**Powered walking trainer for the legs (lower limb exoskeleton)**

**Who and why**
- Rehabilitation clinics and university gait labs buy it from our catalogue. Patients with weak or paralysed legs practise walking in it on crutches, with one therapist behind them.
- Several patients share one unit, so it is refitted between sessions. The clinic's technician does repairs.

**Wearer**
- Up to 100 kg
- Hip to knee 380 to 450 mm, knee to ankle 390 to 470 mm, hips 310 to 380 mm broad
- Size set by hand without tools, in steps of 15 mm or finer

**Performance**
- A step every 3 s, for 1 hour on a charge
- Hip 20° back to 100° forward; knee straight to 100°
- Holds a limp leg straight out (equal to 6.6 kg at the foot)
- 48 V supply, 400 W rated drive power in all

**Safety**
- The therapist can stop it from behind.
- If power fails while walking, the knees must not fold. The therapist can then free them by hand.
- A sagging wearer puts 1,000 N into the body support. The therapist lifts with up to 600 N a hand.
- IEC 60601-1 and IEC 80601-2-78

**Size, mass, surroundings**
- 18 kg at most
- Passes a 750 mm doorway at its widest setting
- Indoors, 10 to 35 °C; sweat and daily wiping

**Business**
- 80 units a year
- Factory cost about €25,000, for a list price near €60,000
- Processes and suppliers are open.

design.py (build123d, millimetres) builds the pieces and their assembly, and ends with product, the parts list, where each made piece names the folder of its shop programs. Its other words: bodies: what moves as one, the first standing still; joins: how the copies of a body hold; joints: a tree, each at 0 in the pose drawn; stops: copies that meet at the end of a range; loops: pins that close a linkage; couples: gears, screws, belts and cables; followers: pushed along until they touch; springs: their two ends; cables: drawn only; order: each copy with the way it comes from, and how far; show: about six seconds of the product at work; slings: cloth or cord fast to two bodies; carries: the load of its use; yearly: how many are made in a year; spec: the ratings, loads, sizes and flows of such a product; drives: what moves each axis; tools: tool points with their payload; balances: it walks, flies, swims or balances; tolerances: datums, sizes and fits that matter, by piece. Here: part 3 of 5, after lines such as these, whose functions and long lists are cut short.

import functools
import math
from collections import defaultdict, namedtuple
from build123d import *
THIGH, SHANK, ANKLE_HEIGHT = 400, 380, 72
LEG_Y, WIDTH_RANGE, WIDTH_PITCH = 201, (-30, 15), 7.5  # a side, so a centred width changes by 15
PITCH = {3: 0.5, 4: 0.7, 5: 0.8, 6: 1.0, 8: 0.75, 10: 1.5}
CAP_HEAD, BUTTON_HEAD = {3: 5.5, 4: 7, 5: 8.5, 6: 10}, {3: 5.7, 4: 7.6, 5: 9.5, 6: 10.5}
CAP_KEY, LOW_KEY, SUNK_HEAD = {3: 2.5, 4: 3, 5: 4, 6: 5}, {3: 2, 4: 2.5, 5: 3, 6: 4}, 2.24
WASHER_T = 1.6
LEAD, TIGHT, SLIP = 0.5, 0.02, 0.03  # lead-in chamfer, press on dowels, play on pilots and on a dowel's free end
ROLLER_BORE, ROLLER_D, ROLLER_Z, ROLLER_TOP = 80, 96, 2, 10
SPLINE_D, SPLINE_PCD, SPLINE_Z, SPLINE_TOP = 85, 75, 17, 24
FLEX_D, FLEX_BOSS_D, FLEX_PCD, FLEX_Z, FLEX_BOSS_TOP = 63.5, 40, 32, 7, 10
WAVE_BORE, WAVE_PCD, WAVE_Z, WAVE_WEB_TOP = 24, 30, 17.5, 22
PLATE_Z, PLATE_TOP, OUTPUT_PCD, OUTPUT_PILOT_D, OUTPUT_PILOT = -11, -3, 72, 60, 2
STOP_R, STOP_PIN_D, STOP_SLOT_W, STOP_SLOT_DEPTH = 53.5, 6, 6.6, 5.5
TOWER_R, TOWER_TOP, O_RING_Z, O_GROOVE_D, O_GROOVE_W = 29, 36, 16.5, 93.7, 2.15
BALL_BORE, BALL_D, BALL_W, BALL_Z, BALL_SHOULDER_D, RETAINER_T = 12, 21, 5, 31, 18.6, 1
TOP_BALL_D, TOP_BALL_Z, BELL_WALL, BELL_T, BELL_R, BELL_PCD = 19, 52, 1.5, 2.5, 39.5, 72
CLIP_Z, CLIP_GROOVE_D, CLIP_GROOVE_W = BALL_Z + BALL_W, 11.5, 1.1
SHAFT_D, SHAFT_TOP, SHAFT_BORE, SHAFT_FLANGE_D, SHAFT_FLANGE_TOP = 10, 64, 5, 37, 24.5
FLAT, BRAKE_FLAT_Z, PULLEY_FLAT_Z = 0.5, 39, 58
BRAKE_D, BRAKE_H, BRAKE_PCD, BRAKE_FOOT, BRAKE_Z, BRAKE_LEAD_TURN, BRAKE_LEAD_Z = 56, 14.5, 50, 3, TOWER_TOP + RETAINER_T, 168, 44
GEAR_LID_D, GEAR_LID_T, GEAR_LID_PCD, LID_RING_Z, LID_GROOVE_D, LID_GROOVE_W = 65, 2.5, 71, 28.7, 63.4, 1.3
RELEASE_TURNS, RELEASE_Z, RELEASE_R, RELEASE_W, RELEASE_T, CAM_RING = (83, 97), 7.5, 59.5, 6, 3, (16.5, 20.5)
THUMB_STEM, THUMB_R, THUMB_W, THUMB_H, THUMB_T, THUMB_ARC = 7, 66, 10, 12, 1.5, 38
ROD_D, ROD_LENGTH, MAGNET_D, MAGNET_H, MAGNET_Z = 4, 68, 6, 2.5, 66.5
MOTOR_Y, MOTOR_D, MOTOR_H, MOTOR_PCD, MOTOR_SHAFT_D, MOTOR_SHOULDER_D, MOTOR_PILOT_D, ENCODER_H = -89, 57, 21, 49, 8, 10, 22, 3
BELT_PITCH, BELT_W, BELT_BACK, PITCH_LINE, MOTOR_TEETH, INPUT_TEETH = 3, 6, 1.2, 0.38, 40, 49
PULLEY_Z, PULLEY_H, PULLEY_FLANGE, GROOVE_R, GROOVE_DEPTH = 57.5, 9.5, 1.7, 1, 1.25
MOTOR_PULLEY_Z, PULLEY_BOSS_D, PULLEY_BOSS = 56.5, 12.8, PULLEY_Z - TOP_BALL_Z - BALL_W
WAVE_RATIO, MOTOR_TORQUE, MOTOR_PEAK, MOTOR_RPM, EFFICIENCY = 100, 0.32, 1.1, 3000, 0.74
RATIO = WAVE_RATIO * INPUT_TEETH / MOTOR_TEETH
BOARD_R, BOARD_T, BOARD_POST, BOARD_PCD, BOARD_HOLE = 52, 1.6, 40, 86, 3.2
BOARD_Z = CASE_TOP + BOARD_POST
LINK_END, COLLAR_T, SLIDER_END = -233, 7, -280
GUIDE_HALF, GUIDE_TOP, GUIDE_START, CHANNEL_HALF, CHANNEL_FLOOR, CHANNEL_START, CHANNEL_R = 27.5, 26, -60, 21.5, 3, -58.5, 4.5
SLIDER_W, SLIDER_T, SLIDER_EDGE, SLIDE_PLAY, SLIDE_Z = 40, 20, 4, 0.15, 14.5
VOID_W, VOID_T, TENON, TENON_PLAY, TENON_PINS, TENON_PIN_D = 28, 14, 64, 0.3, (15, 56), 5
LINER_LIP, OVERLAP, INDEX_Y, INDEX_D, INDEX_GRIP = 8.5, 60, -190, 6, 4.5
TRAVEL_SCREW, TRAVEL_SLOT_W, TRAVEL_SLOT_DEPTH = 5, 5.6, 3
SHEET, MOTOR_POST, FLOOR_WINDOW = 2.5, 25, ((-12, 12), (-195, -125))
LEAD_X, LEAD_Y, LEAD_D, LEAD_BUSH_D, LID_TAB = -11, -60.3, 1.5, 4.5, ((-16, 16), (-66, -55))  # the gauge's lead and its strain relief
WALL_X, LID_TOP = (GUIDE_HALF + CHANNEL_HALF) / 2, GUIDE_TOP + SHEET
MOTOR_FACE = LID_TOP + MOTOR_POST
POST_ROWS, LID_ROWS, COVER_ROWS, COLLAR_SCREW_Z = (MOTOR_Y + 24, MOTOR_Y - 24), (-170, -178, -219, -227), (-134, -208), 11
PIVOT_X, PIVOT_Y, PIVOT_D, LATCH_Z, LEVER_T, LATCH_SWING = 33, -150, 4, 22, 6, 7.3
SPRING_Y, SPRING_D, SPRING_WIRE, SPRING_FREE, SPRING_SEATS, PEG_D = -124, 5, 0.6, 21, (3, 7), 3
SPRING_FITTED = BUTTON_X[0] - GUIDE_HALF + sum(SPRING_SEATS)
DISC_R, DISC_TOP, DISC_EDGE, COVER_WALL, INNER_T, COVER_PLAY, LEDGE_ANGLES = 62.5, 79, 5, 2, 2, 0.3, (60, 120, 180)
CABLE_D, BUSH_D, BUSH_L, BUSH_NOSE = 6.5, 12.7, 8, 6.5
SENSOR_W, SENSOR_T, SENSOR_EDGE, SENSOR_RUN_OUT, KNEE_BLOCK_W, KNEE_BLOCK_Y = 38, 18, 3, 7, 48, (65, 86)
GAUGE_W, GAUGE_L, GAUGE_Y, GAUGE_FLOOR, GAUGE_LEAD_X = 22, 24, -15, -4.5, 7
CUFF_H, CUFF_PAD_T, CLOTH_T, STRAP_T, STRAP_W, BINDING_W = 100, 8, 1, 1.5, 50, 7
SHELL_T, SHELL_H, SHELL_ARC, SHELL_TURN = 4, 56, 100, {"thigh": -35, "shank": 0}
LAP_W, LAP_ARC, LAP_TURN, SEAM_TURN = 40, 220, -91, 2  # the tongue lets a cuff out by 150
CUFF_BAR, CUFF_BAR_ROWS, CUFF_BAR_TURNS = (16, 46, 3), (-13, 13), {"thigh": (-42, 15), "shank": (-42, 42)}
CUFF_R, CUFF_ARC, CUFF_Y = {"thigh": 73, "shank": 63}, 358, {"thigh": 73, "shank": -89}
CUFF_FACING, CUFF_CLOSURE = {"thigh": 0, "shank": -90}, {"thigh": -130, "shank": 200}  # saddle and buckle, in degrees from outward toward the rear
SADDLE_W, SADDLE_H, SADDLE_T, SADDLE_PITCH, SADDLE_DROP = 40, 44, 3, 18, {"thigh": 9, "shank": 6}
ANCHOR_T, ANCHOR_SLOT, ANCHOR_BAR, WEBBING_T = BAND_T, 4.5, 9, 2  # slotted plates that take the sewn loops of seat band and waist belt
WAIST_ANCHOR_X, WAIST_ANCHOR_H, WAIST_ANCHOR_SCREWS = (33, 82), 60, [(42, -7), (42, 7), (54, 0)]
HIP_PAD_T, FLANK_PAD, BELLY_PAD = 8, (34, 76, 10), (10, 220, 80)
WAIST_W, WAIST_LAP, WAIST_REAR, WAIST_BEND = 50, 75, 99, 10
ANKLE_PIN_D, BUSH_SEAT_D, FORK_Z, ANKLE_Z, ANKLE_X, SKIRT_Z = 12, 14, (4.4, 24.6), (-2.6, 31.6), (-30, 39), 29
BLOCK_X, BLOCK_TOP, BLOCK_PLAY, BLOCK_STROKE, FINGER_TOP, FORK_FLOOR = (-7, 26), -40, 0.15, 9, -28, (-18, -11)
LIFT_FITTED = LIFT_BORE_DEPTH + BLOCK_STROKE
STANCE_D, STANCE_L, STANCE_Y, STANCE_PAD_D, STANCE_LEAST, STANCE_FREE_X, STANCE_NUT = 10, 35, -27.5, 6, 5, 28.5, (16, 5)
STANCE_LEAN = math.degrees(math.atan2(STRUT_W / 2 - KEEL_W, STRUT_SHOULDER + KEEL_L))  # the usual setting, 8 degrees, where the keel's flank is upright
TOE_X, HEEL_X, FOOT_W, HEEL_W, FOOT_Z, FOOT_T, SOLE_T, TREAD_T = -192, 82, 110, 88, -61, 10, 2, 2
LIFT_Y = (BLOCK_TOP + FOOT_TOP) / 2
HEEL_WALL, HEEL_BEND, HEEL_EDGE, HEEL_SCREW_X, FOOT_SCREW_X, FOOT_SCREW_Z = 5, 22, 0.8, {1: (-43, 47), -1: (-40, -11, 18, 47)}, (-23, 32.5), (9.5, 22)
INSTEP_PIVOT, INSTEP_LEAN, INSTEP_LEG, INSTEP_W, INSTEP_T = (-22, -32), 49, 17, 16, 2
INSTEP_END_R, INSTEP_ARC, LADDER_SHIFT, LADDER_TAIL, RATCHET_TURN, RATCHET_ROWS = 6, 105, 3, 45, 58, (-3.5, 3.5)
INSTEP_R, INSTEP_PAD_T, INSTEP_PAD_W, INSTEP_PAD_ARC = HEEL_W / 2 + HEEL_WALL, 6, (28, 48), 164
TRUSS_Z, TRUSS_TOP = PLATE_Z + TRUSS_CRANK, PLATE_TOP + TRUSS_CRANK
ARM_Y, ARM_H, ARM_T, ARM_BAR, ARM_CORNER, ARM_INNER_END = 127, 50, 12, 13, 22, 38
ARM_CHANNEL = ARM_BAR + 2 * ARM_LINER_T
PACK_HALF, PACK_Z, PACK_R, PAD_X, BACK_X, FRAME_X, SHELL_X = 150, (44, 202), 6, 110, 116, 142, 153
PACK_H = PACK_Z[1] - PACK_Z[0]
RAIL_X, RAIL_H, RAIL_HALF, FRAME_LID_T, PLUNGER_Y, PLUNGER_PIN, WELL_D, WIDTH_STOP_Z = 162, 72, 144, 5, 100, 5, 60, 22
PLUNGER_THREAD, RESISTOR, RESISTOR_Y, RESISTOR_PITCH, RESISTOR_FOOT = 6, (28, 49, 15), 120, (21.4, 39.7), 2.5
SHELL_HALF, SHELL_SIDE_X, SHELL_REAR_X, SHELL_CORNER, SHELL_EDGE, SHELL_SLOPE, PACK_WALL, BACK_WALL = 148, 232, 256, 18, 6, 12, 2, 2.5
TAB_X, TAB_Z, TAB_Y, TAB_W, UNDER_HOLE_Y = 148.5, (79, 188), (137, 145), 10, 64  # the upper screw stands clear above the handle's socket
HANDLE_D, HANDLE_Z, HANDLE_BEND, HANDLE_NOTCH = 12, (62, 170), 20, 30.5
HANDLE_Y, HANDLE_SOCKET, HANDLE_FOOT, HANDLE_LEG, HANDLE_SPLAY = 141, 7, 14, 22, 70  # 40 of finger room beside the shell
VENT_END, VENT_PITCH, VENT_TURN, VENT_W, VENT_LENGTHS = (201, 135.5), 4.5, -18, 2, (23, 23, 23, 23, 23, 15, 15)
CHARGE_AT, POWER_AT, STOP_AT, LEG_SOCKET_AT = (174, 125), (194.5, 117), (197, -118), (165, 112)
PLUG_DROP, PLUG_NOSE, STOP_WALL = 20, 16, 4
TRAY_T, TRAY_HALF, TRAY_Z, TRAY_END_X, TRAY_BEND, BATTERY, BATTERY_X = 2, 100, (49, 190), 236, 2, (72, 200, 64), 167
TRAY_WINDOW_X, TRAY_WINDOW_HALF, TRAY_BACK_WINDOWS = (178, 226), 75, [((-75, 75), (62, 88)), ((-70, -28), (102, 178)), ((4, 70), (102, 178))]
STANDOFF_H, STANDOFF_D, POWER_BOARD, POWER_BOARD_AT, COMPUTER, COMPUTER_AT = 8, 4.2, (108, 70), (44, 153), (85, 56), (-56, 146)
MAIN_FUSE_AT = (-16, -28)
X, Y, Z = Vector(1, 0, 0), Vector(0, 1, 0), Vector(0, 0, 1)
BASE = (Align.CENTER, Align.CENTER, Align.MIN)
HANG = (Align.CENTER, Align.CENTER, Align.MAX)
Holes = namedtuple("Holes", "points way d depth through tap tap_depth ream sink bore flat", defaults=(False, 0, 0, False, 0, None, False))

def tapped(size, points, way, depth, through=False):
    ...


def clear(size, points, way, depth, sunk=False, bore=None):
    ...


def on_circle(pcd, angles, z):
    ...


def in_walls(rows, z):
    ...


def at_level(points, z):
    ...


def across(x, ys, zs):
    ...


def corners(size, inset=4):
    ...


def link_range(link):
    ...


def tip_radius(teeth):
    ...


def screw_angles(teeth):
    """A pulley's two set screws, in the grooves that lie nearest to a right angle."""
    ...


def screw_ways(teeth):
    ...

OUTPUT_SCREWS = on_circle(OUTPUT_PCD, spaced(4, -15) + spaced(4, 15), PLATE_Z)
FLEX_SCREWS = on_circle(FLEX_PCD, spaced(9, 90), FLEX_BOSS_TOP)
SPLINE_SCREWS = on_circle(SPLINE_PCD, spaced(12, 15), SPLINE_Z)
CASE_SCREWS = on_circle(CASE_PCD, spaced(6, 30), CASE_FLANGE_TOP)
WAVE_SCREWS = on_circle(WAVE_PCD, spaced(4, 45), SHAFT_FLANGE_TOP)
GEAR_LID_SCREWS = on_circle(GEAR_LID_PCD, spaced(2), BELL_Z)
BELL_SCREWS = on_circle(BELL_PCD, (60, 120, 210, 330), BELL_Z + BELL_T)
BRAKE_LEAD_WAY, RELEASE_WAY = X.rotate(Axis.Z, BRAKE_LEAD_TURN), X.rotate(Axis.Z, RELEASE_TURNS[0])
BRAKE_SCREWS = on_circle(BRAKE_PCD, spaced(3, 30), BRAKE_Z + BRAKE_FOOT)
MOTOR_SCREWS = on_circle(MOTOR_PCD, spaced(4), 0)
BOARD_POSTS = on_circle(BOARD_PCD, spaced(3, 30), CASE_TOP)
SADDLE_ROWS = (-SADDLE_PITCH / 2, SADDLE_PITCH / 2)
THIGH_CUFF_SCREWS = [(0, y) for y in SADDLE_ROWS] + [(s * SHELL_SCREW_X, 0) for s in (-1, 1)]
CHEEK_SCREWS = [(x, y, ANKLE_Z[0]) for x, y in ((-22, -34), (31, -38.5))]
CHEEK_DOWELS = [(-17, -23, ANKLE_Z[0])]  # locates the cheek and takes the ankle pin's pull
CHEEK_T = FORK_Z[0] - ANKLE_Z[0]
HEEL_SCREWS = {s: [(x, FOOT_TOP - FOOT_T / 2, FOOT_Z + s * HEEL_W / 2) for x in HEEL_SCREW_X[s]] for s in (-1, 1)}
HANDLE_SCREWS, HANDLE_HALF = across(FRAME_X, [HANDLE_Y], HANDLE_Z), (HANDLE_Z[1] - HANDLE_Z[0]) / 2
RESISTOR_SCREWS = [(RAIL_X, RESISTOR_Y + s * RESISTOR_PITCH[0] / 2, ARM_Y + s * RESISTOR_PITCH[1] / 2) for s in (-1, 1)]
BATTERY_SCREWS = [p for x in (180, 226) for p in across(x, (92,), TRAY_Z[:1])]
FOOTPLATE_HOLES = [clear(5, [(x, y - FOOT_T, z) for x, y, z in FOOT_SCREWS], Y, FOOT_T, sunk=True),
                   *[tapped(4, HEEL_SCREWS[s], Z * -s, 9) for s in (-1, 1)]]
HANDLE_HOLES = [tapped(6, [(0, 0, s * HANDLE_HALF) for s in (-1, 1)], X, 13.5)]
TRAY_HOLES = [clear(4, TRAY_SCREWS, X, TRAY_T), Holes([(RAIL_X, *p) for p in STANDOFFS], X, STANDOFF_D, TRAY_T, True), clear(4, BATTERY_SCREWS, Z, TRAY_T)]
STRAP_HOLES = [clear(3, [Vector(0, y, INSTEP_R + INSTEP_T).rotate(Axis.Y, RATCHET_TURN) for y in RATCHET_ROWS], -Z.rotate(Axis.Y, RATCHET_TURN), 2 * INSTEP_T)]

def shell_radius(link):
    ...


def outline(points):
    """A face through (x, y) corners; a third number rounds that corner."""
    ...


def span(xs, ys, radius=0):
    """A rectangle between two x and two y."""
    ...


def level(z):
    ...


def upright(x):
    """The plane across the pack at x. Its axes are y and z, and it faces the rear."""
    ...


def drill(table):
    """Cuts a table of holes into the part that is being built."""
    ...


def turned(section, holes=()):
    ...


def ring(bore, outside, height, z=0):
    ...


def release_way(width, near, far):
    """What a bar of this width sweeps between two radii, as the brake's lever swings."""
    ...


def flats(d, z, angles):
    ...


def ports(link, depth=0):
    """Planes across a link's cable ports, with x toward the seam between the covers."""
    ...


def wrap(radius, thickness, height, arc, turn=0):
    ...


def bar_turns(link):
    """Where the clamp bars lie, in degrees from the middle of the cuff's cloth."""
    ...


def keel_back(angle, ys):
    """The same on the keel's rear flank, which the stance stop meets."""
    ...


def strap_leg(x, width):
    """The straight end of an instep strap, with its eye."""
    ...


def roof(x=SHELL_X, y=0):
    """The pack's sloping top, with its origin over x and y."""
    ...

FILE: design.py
def pack_skin(inset=0):
    half, side = SHELL_HALF - inset, SHELL_SIDE_X - inset
    with BuildPart() as body:
        with BuildSketch(level(PACK_Z[0] + inset)) as floor:
            with BuildLine():
                Polyline((side, -half), (FRAME_X, -half), (FRAME_X, half), (side, half))
                ThreePointArc((side, half), (SHELL_REAR_X - inset, 0), (side, -half))
            make_face()
            fillet(floor.vertices().group_by(Axis.X)[-1], SHELL_CORNER - inset)
        extrude(amount=PACK_H + 10, dir=Z)
        split(bisect_by=roof().offset(-inset), keep=Keep.BOTTOM)
        ends = body.faces().sort_by(Axis.Z)
        fillet([e for e in ends[0].edges() + ends[-1].edges() if e.center().X > SHELL_X], SHELL_EDGE - inset)
    return body.part


def make_pack_shell():
    outside, room = pack_skin(), pack_skin(PACK_WALL)
    with BuildPart() as shell:
        add(outside)
        add(room, mode=Mode.SUBTRACT)
        split(bisect_by=upright(SHELL_X))
        for s in (-1, 1):  # tabs with inserts
            with BuildSketch(*[level(z - TAB_W / 2) for z in TAB_Z]):
                add(outline([(TAB_X - 4, s * TAB_Y[0]), (SHELL_X + 3, s * TAB_Y[0]), (SHELL_X + 12, s * (SHELL_HALF - 1)),
                             (SHELL_X, s * (SHELL_HALF - 1)), (SHELL_X, s * TAB_Y[1]), (TAB_X - 4, s * TAB_Y[1])]))
            extrude(amount=TAB_W)
            drill([Holes([(TAB_X, s * TAB_Y[1], z) for z in TAB_Z], Y * -s, 4, TAB_Y[1] - TAB_Y[0])])
        with BuildSketch(Plane.XZ):  # notches of the arms and handles, and vents
            add(span((FRAME_X, FRAME_X + ARM_CHANNEL), (ARM_Y - ARM_H / 2 - 1, ARM_Y + ARM_H / 2 + 1)))
            with Locations(*[(SHELL_X, z) for z in HANDLE_Z]):
                SlotOverall(2 * HANDLE_NOTCH, HANDLE_D + 1.5)
            for k, length in enumerate(VENT_LENGTHS):
                with Locations(Pos(VENT_END) * Pos(0, k * VENT_PITCH) * Rot(0, 0, VENT_TURN) * Pos(-length / 2, 0)):
                    SlotOverall(length, VENT_W)
        extrude(amount=PACK_HALF, both=True, mode=Mode.SUBTRACT)
        drill([Holes([(x, -SHELL_HALF, z)], Y, d + 0.2, PACK_WALL) for (x, z), d in ((CHARGE_AT, 8), (POWER_AT, 12))])
        with Locations(roof(*STOP_AT)):  # seat of the 16 mm stop switch, thickened inside against a blow of the hand
            Cylinder(23, STOP_WALL, align=HANG)
            Cylinder(8.1, 3 * STOP_WALL, mode=Mode.SUBTRACT)
        drill([Holes(across(LEG_SOCKET_AT[0], LEG_SOCKET_AT[1:], PACK_Z[:1]), Z, 12.2, PACK_WALL)])  # M12 panel sockets
    return shell.part


def make_handle():
    """The helper's grab bar. Both ends are drawn into sockets of the lumbar frame, and it splays out beside the pack."""
    tangent = HANDLE_BEND * math.tan(math.radians(HANDLE_SPLAY / 2))
    knee = X * (HANDLE_FOOT + tangent)
    leg = [Vector(), knee, knee + X.rotate(Axis.Z, HANDLE_SPLAY) * (tangent + HANDLE_LEG + HANDLE_BEND)]
    with BuildPart() as handle:
        with BuildLine() as path:
            FilletPolyline([p - Z * HANDLE_HALF for p in leg] + [p + Z * HANDLE_HALF for p in leg[::-1]], radius=HANDLE_BEND)
        with BuildSketch(Plane(-Z * HANDLE_HALF, z_dir=X)):
            Circle(HANDLE_D / 2)
        sweep(path=path.line)
        chamfer(handle.edges().group_by(Axis.X)[0], LEAD)
        drill(HANDLE_HOLES)
    return handle.part


def make_battery_tray():
    # A bent tray: its back carries the boards, and the battery is screwed to its floor and draws out to the rear, between the handles
    floor, outer = TRAY_Z[0], TRAY_BEND + TRAY_T
    with BuildPart() as tray:
        with BuildSketch(Plane.XZ):
            add(outline([(RAIL_X, TRAY_Z[1]), (RAIL_X, floor, outer), (TRAY_END_X, floor), (TRAY_END_X, floor + TRAY_T),
                         (RAIL_X + TRAY_T, floor + TRAY_T, TRAY_BEND), (RAIL_X + TRAY_T, TRAY_Z[1])]))
        extrude(amount=TRAY_HALF, both=True)
        with BuildSketch(level(floor)):
            add(span(TRAY_WINDOW_X, (-TRAY_WINDOW_HALF, TRAY_WINDOW_HALF), 6))
        with BuildSketch(upright(RAIL_X)):
            for window in TRAY_BACK_WINDOWS:
                add(span(*window, 6))
        extrude(amount=TRAY_T, mode=Mode.SUBTRACT)
        drill(TRAY_HOLES)
    return tray.part


def make_power_board():
    with BuildPart() as board:
        Box(*POWER_BOARD, BOARD_T, align=BASE)
        with Locations(*corners(POWER_BOARD)):
            Hole(BOARD_HOLE / 2)
        with Locations(MAIN_FUSE_AT):  # peg of the fuse holder
            Hole(1.2)
    return board.part


# Bought parts
def keyed(blank, top, key, depth):
    with BuildPart() as screw:
        add(blank)
        with BuildSketch(level(top)):
            RegularPolygon(key / 2, 6, major_radius=False)
        extrude(amount=-depth, mode=Mode.SUBTRACT)
    return screw.part


def plain_pin(d, length):
    return turned([(0, 0), (d / 2, 0, 0.1 * d), (d / 2, length, 0.1 * d), (0, length)])


def standard(name):
    """A screw, pin or insert by its standard name."""
    kind, size = name.split()
    d, length = (float(v) for v in size.lstrip("M").split("x"))
    shank = [(0, -length), (d / 2, -length, 0.1 * d)]
    if kind == "ISO4762":
        return keyed(turned(shank + [(d / 2, 0), (CAP_HEAD[d] / 2, 0), (CAP_HEAD[d] / 2, d, 0.1 * d), (0, d)]), d, CAP_KEY[d], 0.55 * d)
    if kind == "ISO7380":
        r = BUTTON_HEAD[d] / 2
        return keyed(turned(shank + [(d / 2, 0), (r, 0), (r, 0.1 * d), (0.8 * r, 0.35 * d), (0.48 * r, 0.55 * d), (0, 0.55 * d)]), 0.55 * d, LOW_KEY[d], 0.35 * d)
    if kind == "ISO10642":
        return keyed(turned(shank + [(d / 2, (1 - SUNK_HEAD) * d / 2), (SUNK_HEAD * d / 2, 0), (0, 0)]), 0, LOW_KEY[d], 0.4 * d)
    if kind == "ISO4026":
        return keyed(turned(shank + [(d / 2, 0), (0, 0)]), 0, d / 2, 0.7 * d)
    if kind == "ISO8734":
        return plain_pin(d, length)
    return ring(d, d + 1, length, -length) if kind == "INSERT" else ring(d, STANDOFF_D, length)


def spacer(length, stud):
    with BuildPart() as post:
        with BuildSketch():
            RegularPolygon(2.75, 6, major_radius=False, rotation=30)
        extrude(amount=length)
        Cylinder(1.5, stud, align=HANG)
        drill([tapped(3, [(0, 0, length)], -Z, 8)])
    return post.part


def threads(holes):
    return [{"male": False, "d": holes.tap, "pitch": PITCH[holes.tap], "from": p, "to": Vector(p) + holes.way * holes.tap_depth} for p in holes.points]


def stud(d, pitch, start, end):
    return [{"male": True, "d": d, "pitch": pitch, "from": (0, 0, start), "to": (0, 0, end)}]


WAVE_THREADS = tapped(3, at_level(WAVE_SCREWS, WAVE_WEB_TOP), -Z, WAVE_WEB_TOP - WAVE_Z, True)
RATCHET_THREADS = tapped(3, [p + STRAP_HOLES[0].way * 0.1 for p in STRAP_HOLES[0].points], -STRAP_HOLES[0].way, 4, True)
RELEASE_THREAD = tapped(3, [(RELEASE_R, 0, 0)], -X, 7)
MOTOR_THREADS = tapped(3, MOTOR_SCREWS, -Z, 5)
BATTERY_THREADS = tapped(4, at_level(BATTERY_SCREWS, TRAY_Z[0] + TRAY_T), Z, 8)


def make_roller_inner():
    return ring(ROLLER_BORE, 87.6, ROLLER_TOP - ROLLER_Z, ROLLER_Z)


def make_roller_outer():
    return ring(87.7, ROLLER_D, ROLLER_TOP - ROLLER_Z, ROLLER_Z)


def make_circular_spline():
    return turned([(FLEX_D / 2 + 0.05, SPLINE_Z), (SPLINE_D / 2 - 0.01, SPLINE_Z), (SPLINE_D / 2 - 0.01, SPLINE_TOP, 0.4), (FLEX_D / 2 + 0.05, SPLINE_TOP)],
                  [clear(3, SPLINE_SCREWS, Z, SPLINE_TOP - SPLINE_Z)])


def make_flexspline():
    cup, web = FLEX_D / 2, FLEX_BOSS_TOP - 0.6
    return turned([(10, FLEX_Z), (FLEX_BOSS_D / 2 - 0.01, FLEX_Z, 0.3), (FLEX_BOSS_D / 2 - 0.01, web), (cup, web), (cup, SPLINE_TOP), (cup - 0.6, SPLINE_TOP),
                   (cup - 0.6, FLEX_BOSS_TOP), (10, FLEX_BOSS_TOP)], [clear(4, FLEX_SCREWS, -Z, FLEX_BOSS_TOP - FLEX_Z)])


def make_wave_generator():
    rim, top = FLEX_D / 2 - 0.65, SPLINE_TOP - 0.2
    return turned([(WAVE_BORE / 2, WAVE_Z), (rim, WAVE_Z, LEAD), (rim, top), (19.5, top), (19.5, WAVE_WEB_TOP), (WAVE_BORE / 2, WAVE_WEB_TOP, 0.3)], [WAVE_THREADS])


def lip_seal(bore, outside, width, z):
    lip, rim, top = bore / 2 - 0.1, outside / 2, z + width
    wall = (rim - lip) / 4
    return turned([(lip, z + 0.5), (lip + wall, z + 0.5), (lip + 1.5 * wall, top - 0.4 * width), (rim - wall, top - 0.4 * width), (rim - wall, z), (rim, z),
                   (rim, top, 0.3), (lip + 2 * wall, top), (lip + wall / 2, top - 0.2 * width)])


def make_motor_stator():
    r, pilot, bore = MOTOR_D / 2, MOTOR_PILOT_D / 2, MOTOR_SHOULDER_D / 2 + 0.03
    return turned([(bore, -MOTOR_H), (r, -MOTOR_H, 1), (r, 0, LEAD), (pilot, 0), (pilot, 2, LEAD), (bore, 2), (bore, -4), (17, -4),
                   (17, 4 - MOTOR_H), (bore, 4 - MOTOR_H)], [MOTOR_THREADS])


def make_motor_rotor():
    r, end, seat = MOTOR_SHOULDER_D / 2, (MOTOR_SHAFT_D - TIGHT) / 2, MOTOR_PULLEY_Z - MOTOR_FACE
    blank = turned([(0, 0.5 - MOTOR_H), (r, 0.5 - MOTOR_H), (r, 4.5 - MOTOR_H), (16.5, 4.5 - MOTOR_H), (16.5, -4.5), (r, -4.5), (r, seat), (end, seat),
                    (end, seat + PULLEY_H, LEAD), (0, seat + PULLEY_H)])
    cut = flats(MOTOR_SHAFT_D, PULLEY_FLAT_Z - MOTOR_FACE, screw_angles(MOTOR_TEETH))
    with BuildPart() as rotor:
        add(blank)
        extrude(cut, amount=PULLEY_H, mode=Mode.SUBTRACT)
    return rotor.part


def make_belt():
    # Drawn on the pulleys' tips, without its teeth
    with BuildPart() as belt:
        with BuildSketch():
            for back, mode in ((BELT_BACK, Mode.ADD), (0, Mode.SUBTRACT)):
                big, small = tip_radius(INPUT_TEETH) + back, tip_radius(MOTOR_TEETH) + back
                side = X.rotate(Axis.Z, math.degrees(math.asin((big - small) / MOTOR_Y)))
                a, b = side * big, side * small + Y * MOTOR_Y
                with BuildLine():
                    ThreePointArc(a, (0, big), (-a.X, a.Y))
                    Line((-a.X, a.Y), (-b.X, b.Y))
                    ThreePointArc((-b.X, b.Y), (0, MOTOR_Y - small), b)
                    Line(b, a)
                make_face(mode=mode)
        extrude(amount=BELT_W / 2, both=True)
    return belt.part


def make_brake_body():
    (inner, outer), roof_z = CAM_RING, RELEASE_Z + RELEASE_T / 2 + 0.1
    blank = turned([(10, 0), (BRAKE_D / 2, 0), (BRAKE_D / 2, BRAKE_H, LEAD), (9.5, BRAKE_H), (9.5, 5.5), (inner, 5.5), (inner, roof_z), (outer, roof_z), (outer, 2), (10, 2)],
                   [clear(3, at_level(BRAKE_SCREWS, BRAKE_H), -Z, BRAKE_H, bore=(7, BRAKE_H - BRAKE_FOOT))])
    with BuildPart() as body:
        add(blank)
        with BuildSketch(level(RELEASE_Z)):
            add(release_way(RELEASE_W, inner + 1, BELL_R))
        extrude(amount=roof_z - RELEASE_Z, both=True, mode=Mode.SUBTRACT)
    return body.part


def make_brake_lever():
    # Its ball ramp lifts the armature against the springs, which turn it back when it is let go
    with BuildPart() as lever:
        with BuildSketch():
            Circle(CAM_RING[1] - 0.05)
            add(span((0, RELEASE_R), (-RELEASE_W / 2, RELEASE_W / 2)))
            Circle(CAM_RING[0] + 0.05, mode=Mode.SUBTRACT)
        extrude(amount=RELEASE_T / 2, both=True)
        with BuildSketch(upright(RELEASE_R)):
            Rectangle(RELEASE_W, RELEASE_W)
        extrude(amount=-11)
        drill([RELEASE_THREAD])
    return lever.part


def make_brake_disc():
    blank = turned([(0, 2.5), (20, 2.5), (20, 5), (9, 5), (9, 10), (0, 10)])
    with BuildPart() as disc:
        add(blank)
        with BuildSketch():
            Circle((BALL_BORE + SLIP) / 2)
            add(span((-BALL_BORE, BALL_BORE), (BALL_BORE / 2 - FLAT, BALL_BORE)), mode=Mode.SUBTRACT)
        extrude(amount=BRAKE_H, mode=Mode.SUBTRACT)
    return disc.part


def make_circlip():
    with BuildPart() as clip:
        with BuildSketch():
            Circle(7.3)
            Circle(CLIP_GROOVE_D / 2, mode=Mode.SUBTRACT)
            add(span((-1, 1), (0, 8)), mode=Mode.SUBTRACT)
        extrude(amount=1)
    return clip.part


def make_gauge():
    with BuildPart() as gauge:
        with BuildSketch(level(GAUGE_FLOOR)):
            with Locations((0, GAUGE_Y)):
                RectangleRounded(GAUGE_W - 0.4, GAUGE_L - 0.4, 3.5)
        extrude(amount=-SENSOR_T / 2 - GAUGE_FLOOR)
    return gauge.part


def make_pivot_screw():
    r, top = (PIVOT_D - 0.04) / 2, LEVER_T + 0.1
    return keyed(turned([(0, -5), (1.5, -5, 0.3), (1.5, 0), (r, 0), (r, top), (3.5, top), (3.5, top + 1.5, 0.3), (0, top + 1.5)]), top + 1.5, 2, 1.4)


def make_plunger_body():
    blank = turned([(PLUNGER_PIN / 2 + 0.02, -PLUNGER_THREAD), (4, -PLUNGER_THREAD, LEAD), (4, 0), (4.8, 0), (4.8, 11), (PLUNGER_PIN / 2 + 0.02, 11),
                    (PLUNGER_PIN / 2 + 0.02, 9.5), (3.8, 9.5), (3.8, 2), (PLUNGER_PIN / 2 + 0.02, 2)])
    with BuildPart() as body:
        add(blank)
        with BuildSketch():
            RegularPolygon(5, 6, major_radius=False)
            Circle(4.5, mode=Mode.SUBTRACT)
        extrude(amount=5)
    return body.part


def make_plunger_pin():
    r, tip = PLUNGER_PIN / 2, -PLUNGER_THREAD - PLUNGER_PIN
    return turned([(0, tip), (r, tip, LEAD), (r, 2), (3.7, 2), (3.7, 4), (r, 4), (r, 11), (6, 11), (6, 14), (10.5, 16), (10.5, 21, 1.5), (0, 21)])


def buckle(radius, arc):
    """A ladder buckle that stands on a cuff's strap; the tongue passes under its bars."""
    frame, passage = wrap(radius, 3.5, LAP_W + 10, arc), wrap(radius - 1, 1 + STRAP_T, LAP_W + 1, 2 * arc)
    with BuildPart() as ladder:
        add(frame)
        add(passage, mode=Mode.SUBTRACT)
        with BuildSketch():
            with GridLocations(radius * math.radians(arc) / 2.4, 0, 2, 1):
                Rectangle(radius * math.radians(arc) / 4, LAP_W + 1)
        extrude(amount=radius + 4, mode=Mode.SUBTRACT)
    return ladder.part


def ladder_arch(play=0):
    return Pos(LADDER_SHIFT, 0) * wrap(INSTEP_R + LADDER_SHIFT, INSTEP_T + play, INSTEP_W - 0.4 + 2 * play, 180)


def make_ladder_strap():
    parts, tips = [ladder_arch(), strap_leg(-INSTEP_R - INSTEP_T, INSTEP_W - 0.4)], INSTEP_R + LADDER_SHIFT + INSTEP_T
    tooth = outline([(0.2, -1.2), (0.2, 1.4), (-0.8, 1.4)])
    with BuildPart() as strap:
        add(parts)
        with Locations((tips + LADDER_SHIFT - INSTEP_T / 2, 0)):  # spare length for a shoe
            Box(INSTEP_T, INSTEP_W - 0.4, LADDER_TAIL, align=HANG)
        with BuildSketch(Plane.XZ):
            with Locations((LADDER_SHIFT, 0)), PolarLocations(tips, 32, 2, 128):
                add(tooth)
            with Locations((LADDER_SHIFT + tips, -LADDER_TAIL / 2 + 2)), GridLocations(0, 3.8, 1, 11):
                add(tooth)
        extrude(amount=INSTEP_W / 2 - 2.5, both=True, mode=Mode.SUBTRACT)
    return strap.part


def make_ratchet():
    r = INSTEP_R + INSTEP_T
    base, lever, passage = wrap(r, 7.5, INSTEP_W + 6, 44, RATCHET_TURN), wrap(r + 7.5, 2, INSTEP_W, 26, RATCHET_TURN), ladder_arch(0.2)
    with BuildPart() as ratchet:
        add([base, lever])
        add(passage, mode=Mode.SUBTRACT)
        drill([RATCHET_THREADS])
    return ratchet.part


def make_strap_keeper():
    clip, passage = wrap(INSTEP_R, 7, INSTEP_W + 8, 24), wrap(INSTEP_R - 1, 6.7, INSTEP_W, 30)
    with BuildPart() as keeper:
        add(clip)
        add(passage, mode=Mode.SUBTRACT)
    return keeper.part


def make_ankle_bush():
    bore, seat = ANKLE_PIN_D / 2, (BUSH_SEAT_D + TIGHT) / 2
    return turned([(bore, -8), (seat, -8, 0.3), (seat, 0), (10, 0), (10, 1), (bore, 1, 0.3)])


def make_stance_stop():
    r, pad = STANCE_D / 2, STANCE_PAD_D / 2
    return keyed(turned([(0, 0), (pad, 0), (pad + 0.5, 1.5), (r, 3), (r, STANCE_L, LEAD), (0, STANCE_L)]), STANCE_L, 5, 5)


def make_cable_bush():
    return turned([(CABLE_D / 2, -BUSH_L), (BUSH_D / 2 + 1, -BUSH_L), (BUSH_D / 2 + 1, -BUSH_NOSE), (BUSH_D / 2, -BUSH_NOSE), (BUSH_D / 2, 0, LEAD), (CABLE_D / 2, 0)])


def make_lead_bush():
    return turned([(LEAD_D / 2, -SHEET), (LEAD_BUSH_D / 2, -SHEET, 0.3), (LEAD_BUSH_D / 2, 0), (3.5, 0), (3.5, 1.5), (LEAD_D / 2, 1.5)])


def make_waist_belt():
    # Each end is looped round an anchor's bar and box-stitched. It is let out to close over the belly; with no wearer it lies drawn in against the back pad
    t, end, truss = WEBBING_T, WAIST_ANCHOR_X[1], LEG_Y + TRUSS_Z
    bar, face, corner = end - ANCHOR_BAR, truss - ANCHOR_T, truss - WAIST_BEND
    with BuildPart() as belt:
        with BuildSketch(level(ARM_Y)):
            add(outline([(WAIST_REAR - t, 0), (WAIST_REAR - t, face - t, WAIST_BEND), (bar - t, face - t, t), (bar - t, truss + t, t), (end + 1, truss + t, t),
                         (WAIST_REAR + t, corner + 1, WAIST_BEND), (WAIST_REAR + t, corner - WAIST_LAP), (WAIST_REAR, corner - WAIST_LAP), (WAIST_REAR, 0)]))
            add(outline([(bar, face), (end + 2 * ANCHOR_T, face), (end, truss), (bar, truss)]), mode=Mode.SUBTRACT)
        extrude(amount=WAIST_W / 2, both=True)
        mirror(about=Plane.XZ)
    return belt.part


def make_belly_pad():
    with BuildPart() as pad:  # stiffened, between the wearer and the buckle
        with BuildSketch(upright(WAIST_REAR)):
            with Locations((0, ARM_Y)):
                RectangleRounded(*BELLY_PAD[1:], 30)
        extrude(amount=BELLY_PAD[0])
    return pad.part


def make_waist_buckle():
    with BuildPart() as lock:
        with Locations(upright(WAIST_REAR) * Pos(0, ARM_Y)):
            Box(70, WAIST_W + 10, 11, align=HANG)
            fillet(lock.edges().filter_by(Axis.X), 4)
            Box(70, WAIST_W, WEBBING_T, align=HANG, mode=Mode.SUBTRACT)
    return lock.part


def make_brake_resistor():
    width, length, height = RESISTOR
    with BuildPart() as resistor:
        with Locations(upright(RAIL_X) * Pos(RESISTOR_Y, ARM_Y)):
            Box(width, length, RESISTOR_FOOT, align=BASE)
            Box(width / 2, length, height, align=BASE)
        drill([clear(3, RESISTOR_SCREWS, X, RESISTOR_FOOT)])
    return resistor.part


def make_battery():
    # 26 cells 18650 in three layers, with the BMS and four blind inserts at the ends of the case
    with BuildPart() as battery:
        with Locations((BATTERY_X + BATTERY[0] / 2, 0, TRAY_Z[0] + TRAY_T)):
            Box(*BATTERY, align=BASE)
        fillet(battery.edges(), 4)
        drill([BATTERY_THREADS])
    return battery.part


def make_computer():
    with BuildPart() as computer:
        Box(*COMPUTER, BOARD_T, align=BASE)
        Box(COMPUTER[0] - 20, COMPUTER[1] - 16, 6, align=BASE)
        with GridLocations(6, 0, 9, 1):
            Box(2, COMPUTER[1] - 16, 16, align=BASE)
        with Locations(*corners(COMPUTER)):
            Hole(BOARD_HOLE / 2)
    return computer.part


def panel_unit(d, depth, head_d, head_h, bore=0, bore_depth=0):
    """A switch or socket: its head stands on z = 0, its threaded body below."""
    mouth = [(bore / 2, head_h), (bore / 2, head_h - bore_depth), (0, head_h - bore_depth)] if bore else [(0, head_h)]
    return turned([(0, -depth), (d / 2, -depth, LEAD), (d / 2, 0), (head_d / 2, 0), (head_d / 2, head_h, LEAD)] + mouth)


def make_stop_switch():
    return turned([(0, -30), (8, -30, LEAD), (8, 0), (10.5, 0), (10.5, 2, LEAD), (5, 2), (5, -6), (6.2, -6), (6.2, -10), (0, -10)])


def make_stop_button():
    return turned([(0, -8), (6, -8), (6, -6), (4.95, -6), (4.95, 4), (12, 4), (12, 11, 2), (0, 11)])


def thin_nut(d, across_flats, height=3):
    with BuildPart() as nut:
        with BuildSketch():
            RegularPolygon(across_flats / 2, 6, major_radius=False)
            Circle(d / 2, mode=Mode.SUBTRACT)
        extrude(amount=-height)
    return nut.part


def make_leg_plug():
    with BuildPart() as plug:
        with Locations((0, 0, -4)):
            Cylinder(4, 8, align=BASE)
        with Locations((0, 0, 4)):
            Cylinder(7, 24, align=BASE)
        with Locations(upright(0) * Pos(0, PLUG_DROP)):
            Cylinder(5, PLUG_NOSE, align=BASE)
    return plug.part


# Where every copy stands, what holds it, and when it goes in
PLACES, BODIES = defaultdict(list), defaultdict(list, pelvis=[])
JOINS, JOINTS, STOPS, LOOPS, COUPLES, SPRINGS, FOLLOWERS, DRIVES, CABLES, ORDER = ([] for _ in range(10))
FLIP = Rot(0, 180, 0)
FASTENERS = {"Cap screw": "ISO4762", "Button screw": "ISO7380", "Sunk screw": "ISO10642", "Set screw": "ISO4026", "Dowel": "ISO8734",
             "Insert": "INSERT", "Standoff": "STANDOFF"}


class Frame:
    """Coordinates as on the left leg; for the right leg they are mirrored in z."""

    def __init__(self, location=Location(), hand=1):
        self.location, self.hand = location, hand

    def moved(self, x=0, y=0, z=0, turn=0):
        return Frame(self.location * Pos(x, y, z * self.hand) * Rot(0, 0, turn), self.hand)

    def point(self, x=0, y=0, z=0):
        return (self.location * Pos(x, y, z * self.hand)).position

    def way(self, direction):
        return (self.point(*direction) - self.point()).normalized()

    def put(self, piece, body, at=Location(), even="x"):
        """Places a copy and gives its name. even: the piece's own axis along which it is symmetric, or mirrored for the right leg."""
        if self.hand < 0:
            plane = Plane(at)
            origin, x_dir, z_dir = (Vector(v.X, v.Y, -v.Z) for v in (plane.origin, plane.x_dir, plane.z_dir))
            at = Plane(origin, -x_dir if even == "x" else x_dir, -z_dir if even == "z" else z_dir).location
        PLACES[piece].append(self.location * at)
        BODIES[body].append(f"{piece}-{len(PLACES[piece])}")
        return BODIES[body][-1]

    def step(self, copies, way=Z, travel=90):
        return {"put": [copies] if isinstance(copies, str) else list(copies), "from": self.way(way), "travel": travel}

    def fasten(self, piece, body, points, way=Z, travel=45):
        """Places like screws or pins, and gives their step."""
        return self.step([self.put(piece, body, Plane(p, z_dir=way).location) for p in points], way, travel)


def group(name, first, *steps):
    ORDER.append({"group": name, "steps": [{"put": [first] if isinstance(first, str) else first}, *steps]})
    return "@" + name


def join(copies, other, how):
    JOINS.extend([copy, other, how] for copy in ([copies] if isinstance(copies, str) else copies))


def hinge(name, on, moves, at, axis, **more):
    JOINTS.append({"name": name, "type": "hinge", "on": on, "moves": moves, "at": at, "axis": axis, **more})


def slide(name, on, moves, at, axis, travel, between, **more):
    JOINTS.append({"name": name, "type": "slide", "on": on, "moves": moves, "at": at, "axis": axis, "range": travel, **more})
    STOPS.extend({"joint": name, "at": end, "between": between} for end in travel)


def route(frame, body, *points):
    """Points of a cable's way: x, y, z and, where it is held, its direction."""
    return [[body, frame.point(*p[:3]), *([frame.way(p[3])] if len(p) > 3 else [])] for p in points]


def cable(d, *stretches, finish="black rubber"):
    CABLES.append({"d": d, "finish": finish, "through": [point for stretch in stretches for point in stretch]})


def knee_brake(f, joint, link, shaft_body):
    """Places a brake with its hand release. Gives the steps that fit it, and those that follow the cover."""
    release, height = f"{joint} release", BRAKE_Z + RELEASE_Z
    brake, disc = (f.put(p, body, Pos(0, 0, BRAKE_Z)) for p, body in (("Brake body", link), ("Brake disc", shaft_body)))
    lever, thumb = (f.put(p, release, Pos(0, 0, height) * Rot(0, 0, RELEASE_TURNS[0]), "z") for p in ("Brake lever", "Release slide"))
    out, swing = RELEASE_WAY, [0, RELEASE_TURNS[1] - RELEASE_TURNS[0]]
    hinge(release, link, release, f.point(z=height), -Y, range=swing, holds_by=[lever, brake])
    STOPS.extend({"joint": release, "at": end, "between": [lever, brake]} for end in swing)
    return ([f.step([brake, disc, lever]), f.fasten("Cap screw M3x10", link, BRAKE_SCREWS)],
            [f.step(thumb, out, 20), f.fasten("Sunk screw M3x12", release, [out * THUMB_R + Z * height], out)])

def gear_train(f, above, joint, upper, link, braked):
    """Places one drive. Gives the steps that put on the reducer, then motor, belt and board, and last what stands outside the cover."""
    shaft_body, rotor_body = f"{joint} input", f"{joint} rotor"
    flange, clamp_ring, flexspline, inner = (above.put(p, upper) for p in ("Output flange", "Clamp ring", "Flexspline", "Roller ring inner"))
    outer, case, lid, spline, seal = (f.put(p, link) for p in ("Roller ring outer", "Gear case", "Gear lid", "Circular spline", "Lip seal"))
    rod = f.put("Sense rod", upper, Pos(0, 0, MAGNET_Z - ROD_LENGTH))
    output = group(f"{joint} output", flange, f.step(rod), f.step([inner, outer], -Z), f.step(clamp_ring, -Z), f.step(flexspline),
                   above.fasten("Cap screw M4x12", upper, FLEX_SCREWS))
    shaft, wave, rod_seal = (f.put(p, shaft_body) for p in ("Input shaft", "Wave generator", "Rod seal"))
    low_ball, top_ball = ([f.put(f"{name} {part}", body, Pos(0, 0, z)) for part, body in (("inner", shaft_body), ("outer", link))]
                          for name, z in (("Ball bearing", BALL_Z), ("Top bearing", TOP_BALL_Z)))
    clip, o_ring = f.put("Circlip", shaft_body, Pos(0, 0, CLIP_Z)), f.put("O-ring", link, Pos(0, 0, O_RING_Z))
    spindle = group(f"{joint} spindle", shaft, f.step(rod_seal, -Z), f.step(wave, -Z), f.fasten("Button screw M3x6", shaft_body, WAVE_SCREWS))
    gear = group(f"{joint} gear", case, f.step(spline, -Z), f.fasten("Cap screw M3x12", link, SPLINE_SCREWS, -Z), f.step(o_ring, -Z))
    m = f.moved(0, MOTOR_Y, MOTOR_FACE)
    stator, encoder, rotor = m.put("Motor stator", link), m.put("Motor encoder", link), m.put("Motor rotor", rotor_body)
    small, big = f.put("Motor pulley", rotor_body, Pos(0, MOTOR_Y, MOTOR_PULLEY_Z)), f.put("Input pulley", shaft_body, Pos(0, 0, PULLEY_Z + PULLEY_H) * FLIP)

    def set_screws(body, y, z, d, teeth):
        return [f.fasten("Set screw M3x10", body, [Vector(0, y, z + PULLEY_H / 2) + way * (d / 2 - FLAT + 10)], way, 20) for way in screw_ways(teeth)]

    motor = group(f"{joint} motor", [stator, rotor, encoder], f.step(m.put("Motor plate", link)), m.fasten("Button screw M3x6", link, at_level(MOTOR_SCREWS, SHEET)),
                  f.step(small), *set_screws(rotor_body, MOTOR_Y, MOTOR_PULLEY_Z, MOTOR_SHAFT_D, MOTOR_TEETH))
    belt = f.put("Belt", link, Pos(0, 0, (MOTOR_PULLEY_Z + PULLEY_Z + PULLEY_H) / 2))
    cup, magnet = (f.put(p, upper, Pos(0, 0, MAGNET_Z)) for p in ("Magnet cup", "Magnet"))
    board = f.put("Drive board", link, Pos(0, 0, BOARD_Z + BOARD_T) * FLIP)
    tower = [f.step(f.put("Bearing retainer", link, Pos(0, 0, TOWER_TOP)))]
    axis, outside = JOINTS[-1]["axis"], []
    if braked:
        fitting, outside = knee_brake(f, joint, link, shaft_body)
        tower += fitting
    else:
        tower += [f.fasten("Button screw M3x6", link, at_level(BRAKE_SCREWS, BRAKE_Z))]
    # the top bearing is pressed on at the bench, with the shaft's lower end on an anvil; the bell slips over its outer ring later
    generator = group(f"{joint} generator", lid, f.step(low_ball), f.step(seal, -Z), f.step(f.put("Lid O-ring", link, Pos(0, 0, LID_RING_Z)), -Z),
                      f.step(spindle, -Z), f.step(clip), *tower, f.step(top_ball))
    bell = [f.step(f.put("Bearing bell", link)), f.fasten("Cap screw M3x10", link, BELL_SCREWS), f.step(big),
            *set_screws(shaft_body, 0, PULLEY_Z, SHAFT_D, INPUT_TEETH)]
    join([rod, inner], flange, "press")
    join([low_ball[0], top_ball[0], rod_seal], shaft, "press")
    join(seal, lid, "press")  # the seals' rubber rims are sold oversize and drawn as fitted
    join([rod, magnet], cup, "glue")
    hinge(shaft_body, link, shaft_body, f.point(z=BALL_Z + BALL_W), axis)
    hinge(rotor_body, link, rotor_body, m.point(), axis)
    COUPLES.append({"follows": shaft_body, "drive": joint, "ratio": WAVE_RATIO, "between": [wave, flexspline], "unit": True})
    COUPLES.append({"follows": rotor_body, "drive": shaft_body, "between": [small, big], "belt": belt})
    rated, peak = (round(torque * RATIO * EFFICIENCY) for torque in (MOTOR_TORQUE, MOTOR_PEAK))
    DRIVES.append({"joint": joint, "by": [stator, rotor], "rated": rated, "peak": peak, "speed": round(MOTOR_RPM * 6 / RATIO), "brake": braked})
    # splines first; the wave generator goes in last while its shaft is turned (a knee's brake is held open), and an even drag over a turn proves that the mesh is centred
    reducer = [f.step(output), f.step(gear), f.fasten("Cap screw M4x12", link, CASE_SCREWS), f.step(generator), f.fasten("Sunk screw M3x8", link, GEAR_LID_SCREWS)]
    # with the motor slid in, the belt is hooked under one flange and wound onto the other pulley; the magnet, bonded first, seats its cup on the rod
    topside = [*bell, f.step(motor), {"put": [belt], "in_place": "wound"}, f.fasten("Button screw M3x8", link, in_walls(POST_ROWS, MOTOR_FACE + SHEET)),
               f.step(group(f"{joint} magnet", cup, f.step(magnet))),
               f.fasten("Board spacer", link, BOARD_POSTS), f.step(board), f.fasten("Button screw M3x6", link, at_level(BOARD_POSTS, BOARD_Z + BOARD_T))]
    return reducer, topside, outside


def gauge_side(f, link):
    """The face that carries a link's gauge. The strut is turned over for the right leg."""
    return -f.hand if link == "shank" else -1


def link_module(f, side, link, joint, upper, length, above):
    """A thigh or shank: drive, slide, latch and covers. Gives its group, its housing, and the steps that wait until the leg is together."""
    body, hand = f"{side} {link}", side.title()
    lower, latch_body, pin_body = f"{body} slider", f"{body} latch", f"{body} index"
    housing = f.put(f"{hand} link housing", body)
    reducer, topside, outside = gear_train(f, above, joint, upper, body, link == "shank")
    end = f.moved(0, SLIDER_END, SLIDE_Z)
    bar = end.put(f"{link.title()} slider", lower, even="z")
    member, gauge = (end.put(piece, lower, even="x" if link == "thigh" else "z") for piece in ("Thigh sensor" if link == "thigh" else "Shank strut", "Strain gauge"))
    tenon_pins = end.fasten(f"Dowel {TENON_PIN_D}x18", lower, [(0, y, -9) for y in TENON_PINS])
    lid, relief = f.put("Guide lid", body, Pos(0, 0, GUIDE_TOP)), f.put("Lead bush", body, Pos(LEAD_X, LEAD_Y, LID_TOP))
    liners = [f.put("Liner", body, Pos(0, 0, SLIDE_Z) * turn, "z") for turn in (Rot(), FLIP)]
    travel = f.fasten(f"Set screw M{TRAVEL_SCREW}x10", body, [(-GUIDE_HALF, INDEX_Y, SLIDE_Z)], -X)
    pin = f.put("Index pin", pin_body, Plane((GUIDE_HALF, INDEX_Y, SLIDE_Z), Y, X).location)
    peg = f.put(f"Dowel {PEG_D}x14", pin_body, Pos(PIVOT_X, INDEX_Y, SLIDE_Z - 3.5))
    latch = f.put("Latch", latch_body, Pos(0, 0, LATCH_Z), "z")
    seat = (GUIDE_HALF - SPRING_SEATS[0], SPRING_Y, LATCH_Z)
    spring = f.put("Latch spring", body, Plane(seat, z_dir=X).location)
    cover, cap = f.put(f"{hand} {link} cover", body), f.put("Cap", body)
    pad = f.put("Heat pad", body, Pos(0, 0, BOARD_Z + BOARD_T))
    inserts = f.fasten("Insert M3x5", body, in_walls(COVER_ROWS, LID_TOP), -Z)
    inner = f.put(f"{hand} {link} inner cover", body)
    bushes = [f.step(f.put("Cable bush", body, port.location), -port.z_dir, 12) for port in ports(link)]
    join([bar, gauge], member, "glue")
    join(tenon_pins["put"], member, "press")
    join(relief, lid, "press")
    join(peg, pin, "press")
    join(inserts["put"], cover, "press")  # all inserts are knurled and set hot
    join([b["put"][0] for b in bushes], inner, "press")  # a pull on the cable is taken by the grommet's flange
    join([cover, pad], cap, "glue")
    hinge(latch_body, body, latch_body, f.point(PIVOT_X, PIVOT_Y, LATCH_Z), -Y, range=[0, LATCH_SWING])
    STOPS.append({"joint": latch_body, "at": LATCH_SWING, "between": [latch, housing]})
    JOINTS.append({"name": pin_body, "type": "slide", "on": body, "moves": pin_body, "at": f.point(WALL_X, INDEX_Y, SLIDE_Z), "axis": f.way(X),
                   "range": [0, (PIVOT_Y - INDEX_Y) * math.tan(math.radians(LATCH_SWING))]})
    LOOPS.append({"between": [latch_body, pin_body], "type": "slot", "at": f.point(PIVOT_X, INDEX_Y, LATCH_Z), "axis": Y, "along": f.way(Y)})
    SPRINGS.append({"copy": spring, "from": [body, f.point(*seat)], "to": [latch_body, f.point(seat[0] + SPRING_FITTED, *seat[1:])]})
    slide(f"{body} length", body, lower, f.point(0, INDEX_Y, SLIDE_Z), f.way(-Y), link_range(length), [bar, travel["put"][0]],
          after={latch_body: LATCH_SWING}, holds_by=[pin, bar], lifted=True)
    sensor = group(f"{body} sensor", member, f.step(gauge, Z * gauge_side(f, link)))
    telescope = group(lower, bar, f.step(sensor, -Y), tenon_pins, f.step(f.put("Collar", body, Pos(0, LINK_END)), Y, 200), f.step(liners[0], X), f.step(liners[1], -X))
    module = group(
        f"{body} module", housing, *reducer, f.step(telescope), travel,
        f.step(lid), f.fasten("Cap screw M3x8", body, in_walls(LID_ROWS, LID_TOP)), f.step(relief),
        f.step([f.put("Motor spacer", body, Pos(p)) for p in in_walls(POST_ROWS, LID_TOP)]),
        f.fasten("Button screw M3x12", body, in_walls([LINK_END - COLLAR_T], COLLAR_SCREW_Z), -Y),
        f.step(group(pin_body, pin, f.step(peg)), X), f.step(spring, X), f.step(latch),
        f.fasten("Pivot screw", body, [(PIVOT_X, PIVOT_Y, LATCH_Z - LEVER_T / 2)]), *topside,
        f.step(group(f"{body} inner cover", inner, *bushes), -Z), f.step(group(f"{body} cover", cover, inserts, f.step(cap), f.step(pad, -Z))),
        f.fasten("Button screw M3x35", body, in_walls(COVER_ROWS, -INNER_T), -Z))
    return module, housing, outside


def output_plate(f, piece, body, pin_angles, name):
    """The plate of the upper link, with its stop pins. Gives the steps that bolt it to a drive, and the pins."""
    plate = f.put(piece, body)
    pins = f.fasten(f"Dowel {STOP_PIN_D}x16", body, on_circle(2 * STOP_R, pin_angles, PLATE_Z))
    join(pins["put"], plate, "press")
    return [f.step(group(name, plate, pins), -Z), f.fasten("Sunk screw M4x16", body, OUTPUT_SCREWS, -Z)], pins["put"]


def cuff(f, link, body, seat):
    """A cuff whose foot or saddle lies on seat."""
    facing, closure = CUFF_FACING[link], CUFF_CLOSURE[link]
    name, out, r = f"{link.title()} cuff", Z.rotate(Axis.Y, facing), shell_radius(link)
    centre = Pos(Vector(seat) - out * (SADDLE_T + r) + Y * SADDLE_DROP[link])
    shell = f.put(f"{name} shell", body, centre * Pos(0, -SADDLE_DROP[link]) * Rot(0, facing, 0), "y")
    seam = centre * Rot(0, closure + SEAM_TURN + 180, 0)
    pad, cloth, strap = (f.put(f"{name} {layer}", body, seam, "y") for layer in ("pad", "cloth", "strap"))
    bindings = [f.put(f"{name} binding", body, Pos(0, s * (CUFF_H - BINDING_W) / 2) * seam) for s in (-1, 1)]
    lock = f.put(f"{name} buckle", body, centre * Rot(0, closure, 0))
    tongue = f.put(f"{name} tongue", body, centre * Rot(0, closure + LAP_TURN, 0))
    join(pad, cloth, "glue")  # with hook and loop tape, so that it peels out for washing
    join(bindings + [strap], cloth, "sew")
    join([lock, tongue], strap, "sew")
    soft = group(f"{body} cuff", cloth, f.step(strap, Y), f.step(bindings[0], -Y), f.step(bindings[1], Y),
                 *[f.step(copy, Z.rotate(Axis.Y, closure)) for copy in (tongue, lock)])
    if link == "thigh":
        places, steps = THIGH_CUFF_SCREWS, []
    else:
        places, steps = [(0, y) for y in SADDLE_ROWS], [f.step(f.put("Shank cuff saddle", body, Pos(seat) * Rot(0, facing, 0)), -out, 30)]
    screws = [Vector(seat) + Vector(p) - out * (SADDLE_T + SHELL_T) for p in places]
    steps += [f.step(shell, -out, 30), f.fasten("Sunk screw M4x14", body, screws, -out), f.step(soft, -out, 60)]
    inside = math.sqrt((CUFF_R[link] - CLOTH_T) ** 2 - (CUFF_BAR[0] / 2) ** 2) - CUFF_BAR[2]
    for turn in bar_turns(link):
        bar = Plane(seam * Rot(0, turn, 0)).offset(inside)
        steps += [f.step(f.put("Cuff bar", body, bar.location), -bar.z_dir, 20),
                  f.fasten("Sunk screw M4x10", body, [bar.origin + Y * y for y in CUFF_BAR_ROWS], -bar.z_dir, 20)]
    return steps + [f.step(pad, Y if link == "thigh" else -Y, 110)]


def stance_turn(lean, x):
    return (x - stance_x(lean)) / PITCH[STANCE_D] * 360


def stance_x(lean):
    return keel_back(STANCE_LEAN, [STANCE_Y])[0][0] if lean <= STANCE_LEAN else STANCE_FREE_X


def stance_stop(f, side, lean):
    """Places an ankle's stop screw and its lock nut, and gives their steps."""
    stop, lock, mouth = f"{side} stance stop", f"{side} stance lock", (ANKLE_X[1], STANCE_Y, SLIDE_Z)
    turns = [stance_turn(lean, x) for x in (keel_back(STANCE_LEAST, [STANCE_Y])[0][0], STANCE_FREE_X)]
    thread = {"type": "screw", "at": f.point(*mouth), "axis": f.way(X), "pitch": PITCH[STANCE_D]}
    first = {lock: -turns[0], **({f"{side} ankle": -lean} if lean > STANCE_LEAST else {})}
    JOINTS.append({"name": stop, "on": f"{side} foot", "moves": stop, **thread, "range": turns, "after": first})
    JOINTS.append({"name": lock, "on": stop, "moves": lock, **thread, "range": [0, -turns[0]]})
    return [f.fasten("Stance stop", stop, [(stance_x(lean), *mouth[1:])], X), f.fasten("Stance nut", lock, [Vector(mouth) + X * STANCE_NUT[1]], X)]


def foot(f, side, lean):
    """Gives the steps that pin a foot to its strut, and the bracket and ankle block."""
    body, hand = f"{side} foot", side.title()
    plate, bracket, cup = (f.put(f"{hand} {p}", body) for p in ("footplate", "ankle bracket", "heel cup"))
    sole = f.put("Sole", body, Pos(0, TREAD_T + SOLE_T / 2 - ANKLE_HEIGHT), "y")
    treads = [f.put(p, body, Pos(0, TREAD_T / 2 - ANKLE_HEIGHT), "y") for p in ("Toe tread", "Heel tread")]
    lift, seat = f"{side} toe lift", (BLOCK_X[0] - BLOCK_STROKE, LIFT_Y, SLIDE_Z)
    block, spring = f.put("Ankle block", lift, Pos(0, 0, SLIDE_Z), "z"), f.put("Ankle spring", body, Plane(seat, z_dir=X).location)
    SPRINGS.append({"copy": spring, "from": [body, f.point(*seat)], "to": [lift, f.point(seat[0] + LIFT_FITTED, *seat[1:])]})
    rise = Y.rotate(Axis.Z, INSTEP_LEAN)
    arch = Plane((*INSTEP_PIVOT, FOOT_Z), Z, rise).offset(INSTEP_LEG).location
    strap, pad = f.put("Instep strap", body, arch, "y"), f.put("Instep pad", body, arch)
    ratchet, ladder = (f.put(p, body, arch, "y") for p in ("Ratchet", "Ladder strap"))
    keeper = f.put("Strap keeper", body, arch)
    under = Plane(arch * Rot(0, RATCHET_TURN, 0))
    screws = f.fasten("Button screw M3x5", body, [under.from_local_coords((0, y, INSTEP_R - 0.1)) for y in RATCHET_ROWS], -under.z_dir, 20)
    inserts = [f.fasten("Insert M4x5", body, [(*INSTEP_PIVOT, FOOT_Z + s * INSTEP_R)], Z * s) for s in (-1, 1)]
    cheek, dowel = f.put("Ankle cheek", body, Pos(0, 0, ANKLE_Z[0] + CHEEK_T / 2), "z"), f.fasten("Dowel 4x16", body, CHEEK_DOWELS)
    join(dowel["put"], cheek, "press")
    join(sole, plate, "glue")
    join(treads, sole, "glue")
    join(pad, strap, "glue")
    join(keeper, strap, "clamp")
    join([i["put"][0] for i in inserts], cup, "press")
    pivots = [f.fasten("Button screw M4x6", body, [(*INSTEP_PIVOT, FOOT_Z + s * (INSTEP_R + INSTEP_T))], Z * s) for s in (1, -1)]
    binding = group(f"{body} binding", cup, *inserts, f.step(strap, rise), pivots[0], f.step([ratchet, ladder], Plane(arch).y_dir, 80), screws,
                    f.step(pad, -rise, 15), f.step(keeper, rise), pivots[1])
    whole = group(body, plate, f.step(binding, Y),
                  *[f.fasten("Button screw M4x12", body, [(x, y, z + s * HEEL_WALL) for x, y, z in HEEL_SCREWS[s]], Z * s) for s in (-1, 1)],
                  f.step(group(f"{side} ankle fork", bracket, f.step(group(lift, block, f.step(spring, -X)), -Z),
                               f.step(group(f"{side} ankle cheek", cheek, dowel), -Z), f.fasten("Sunk screw M5x16", body, CHEEK_SCREWS, -Z)), Y),
                  f.fasten("Sunk screw M5x18", body, FOOTPLATE_HOLES[0].points, -Y), f.step(sole, -Y), f.step(treads, -Y))
    return [f.step(whole, -Y.rotate(Axis.Z, lean)), f.step(f.put("Ankle pin", body)), f.step(f.put("Washer M6", body, Pos(0, 0, ANKLE_Z[0] - WASHER_T)), -Z, 10),
            f.fasten("Button screw M6x10", body, [(0, 0, ANKLE_Z[0] - WASHER_T)], -Z, 15)], bracket, block
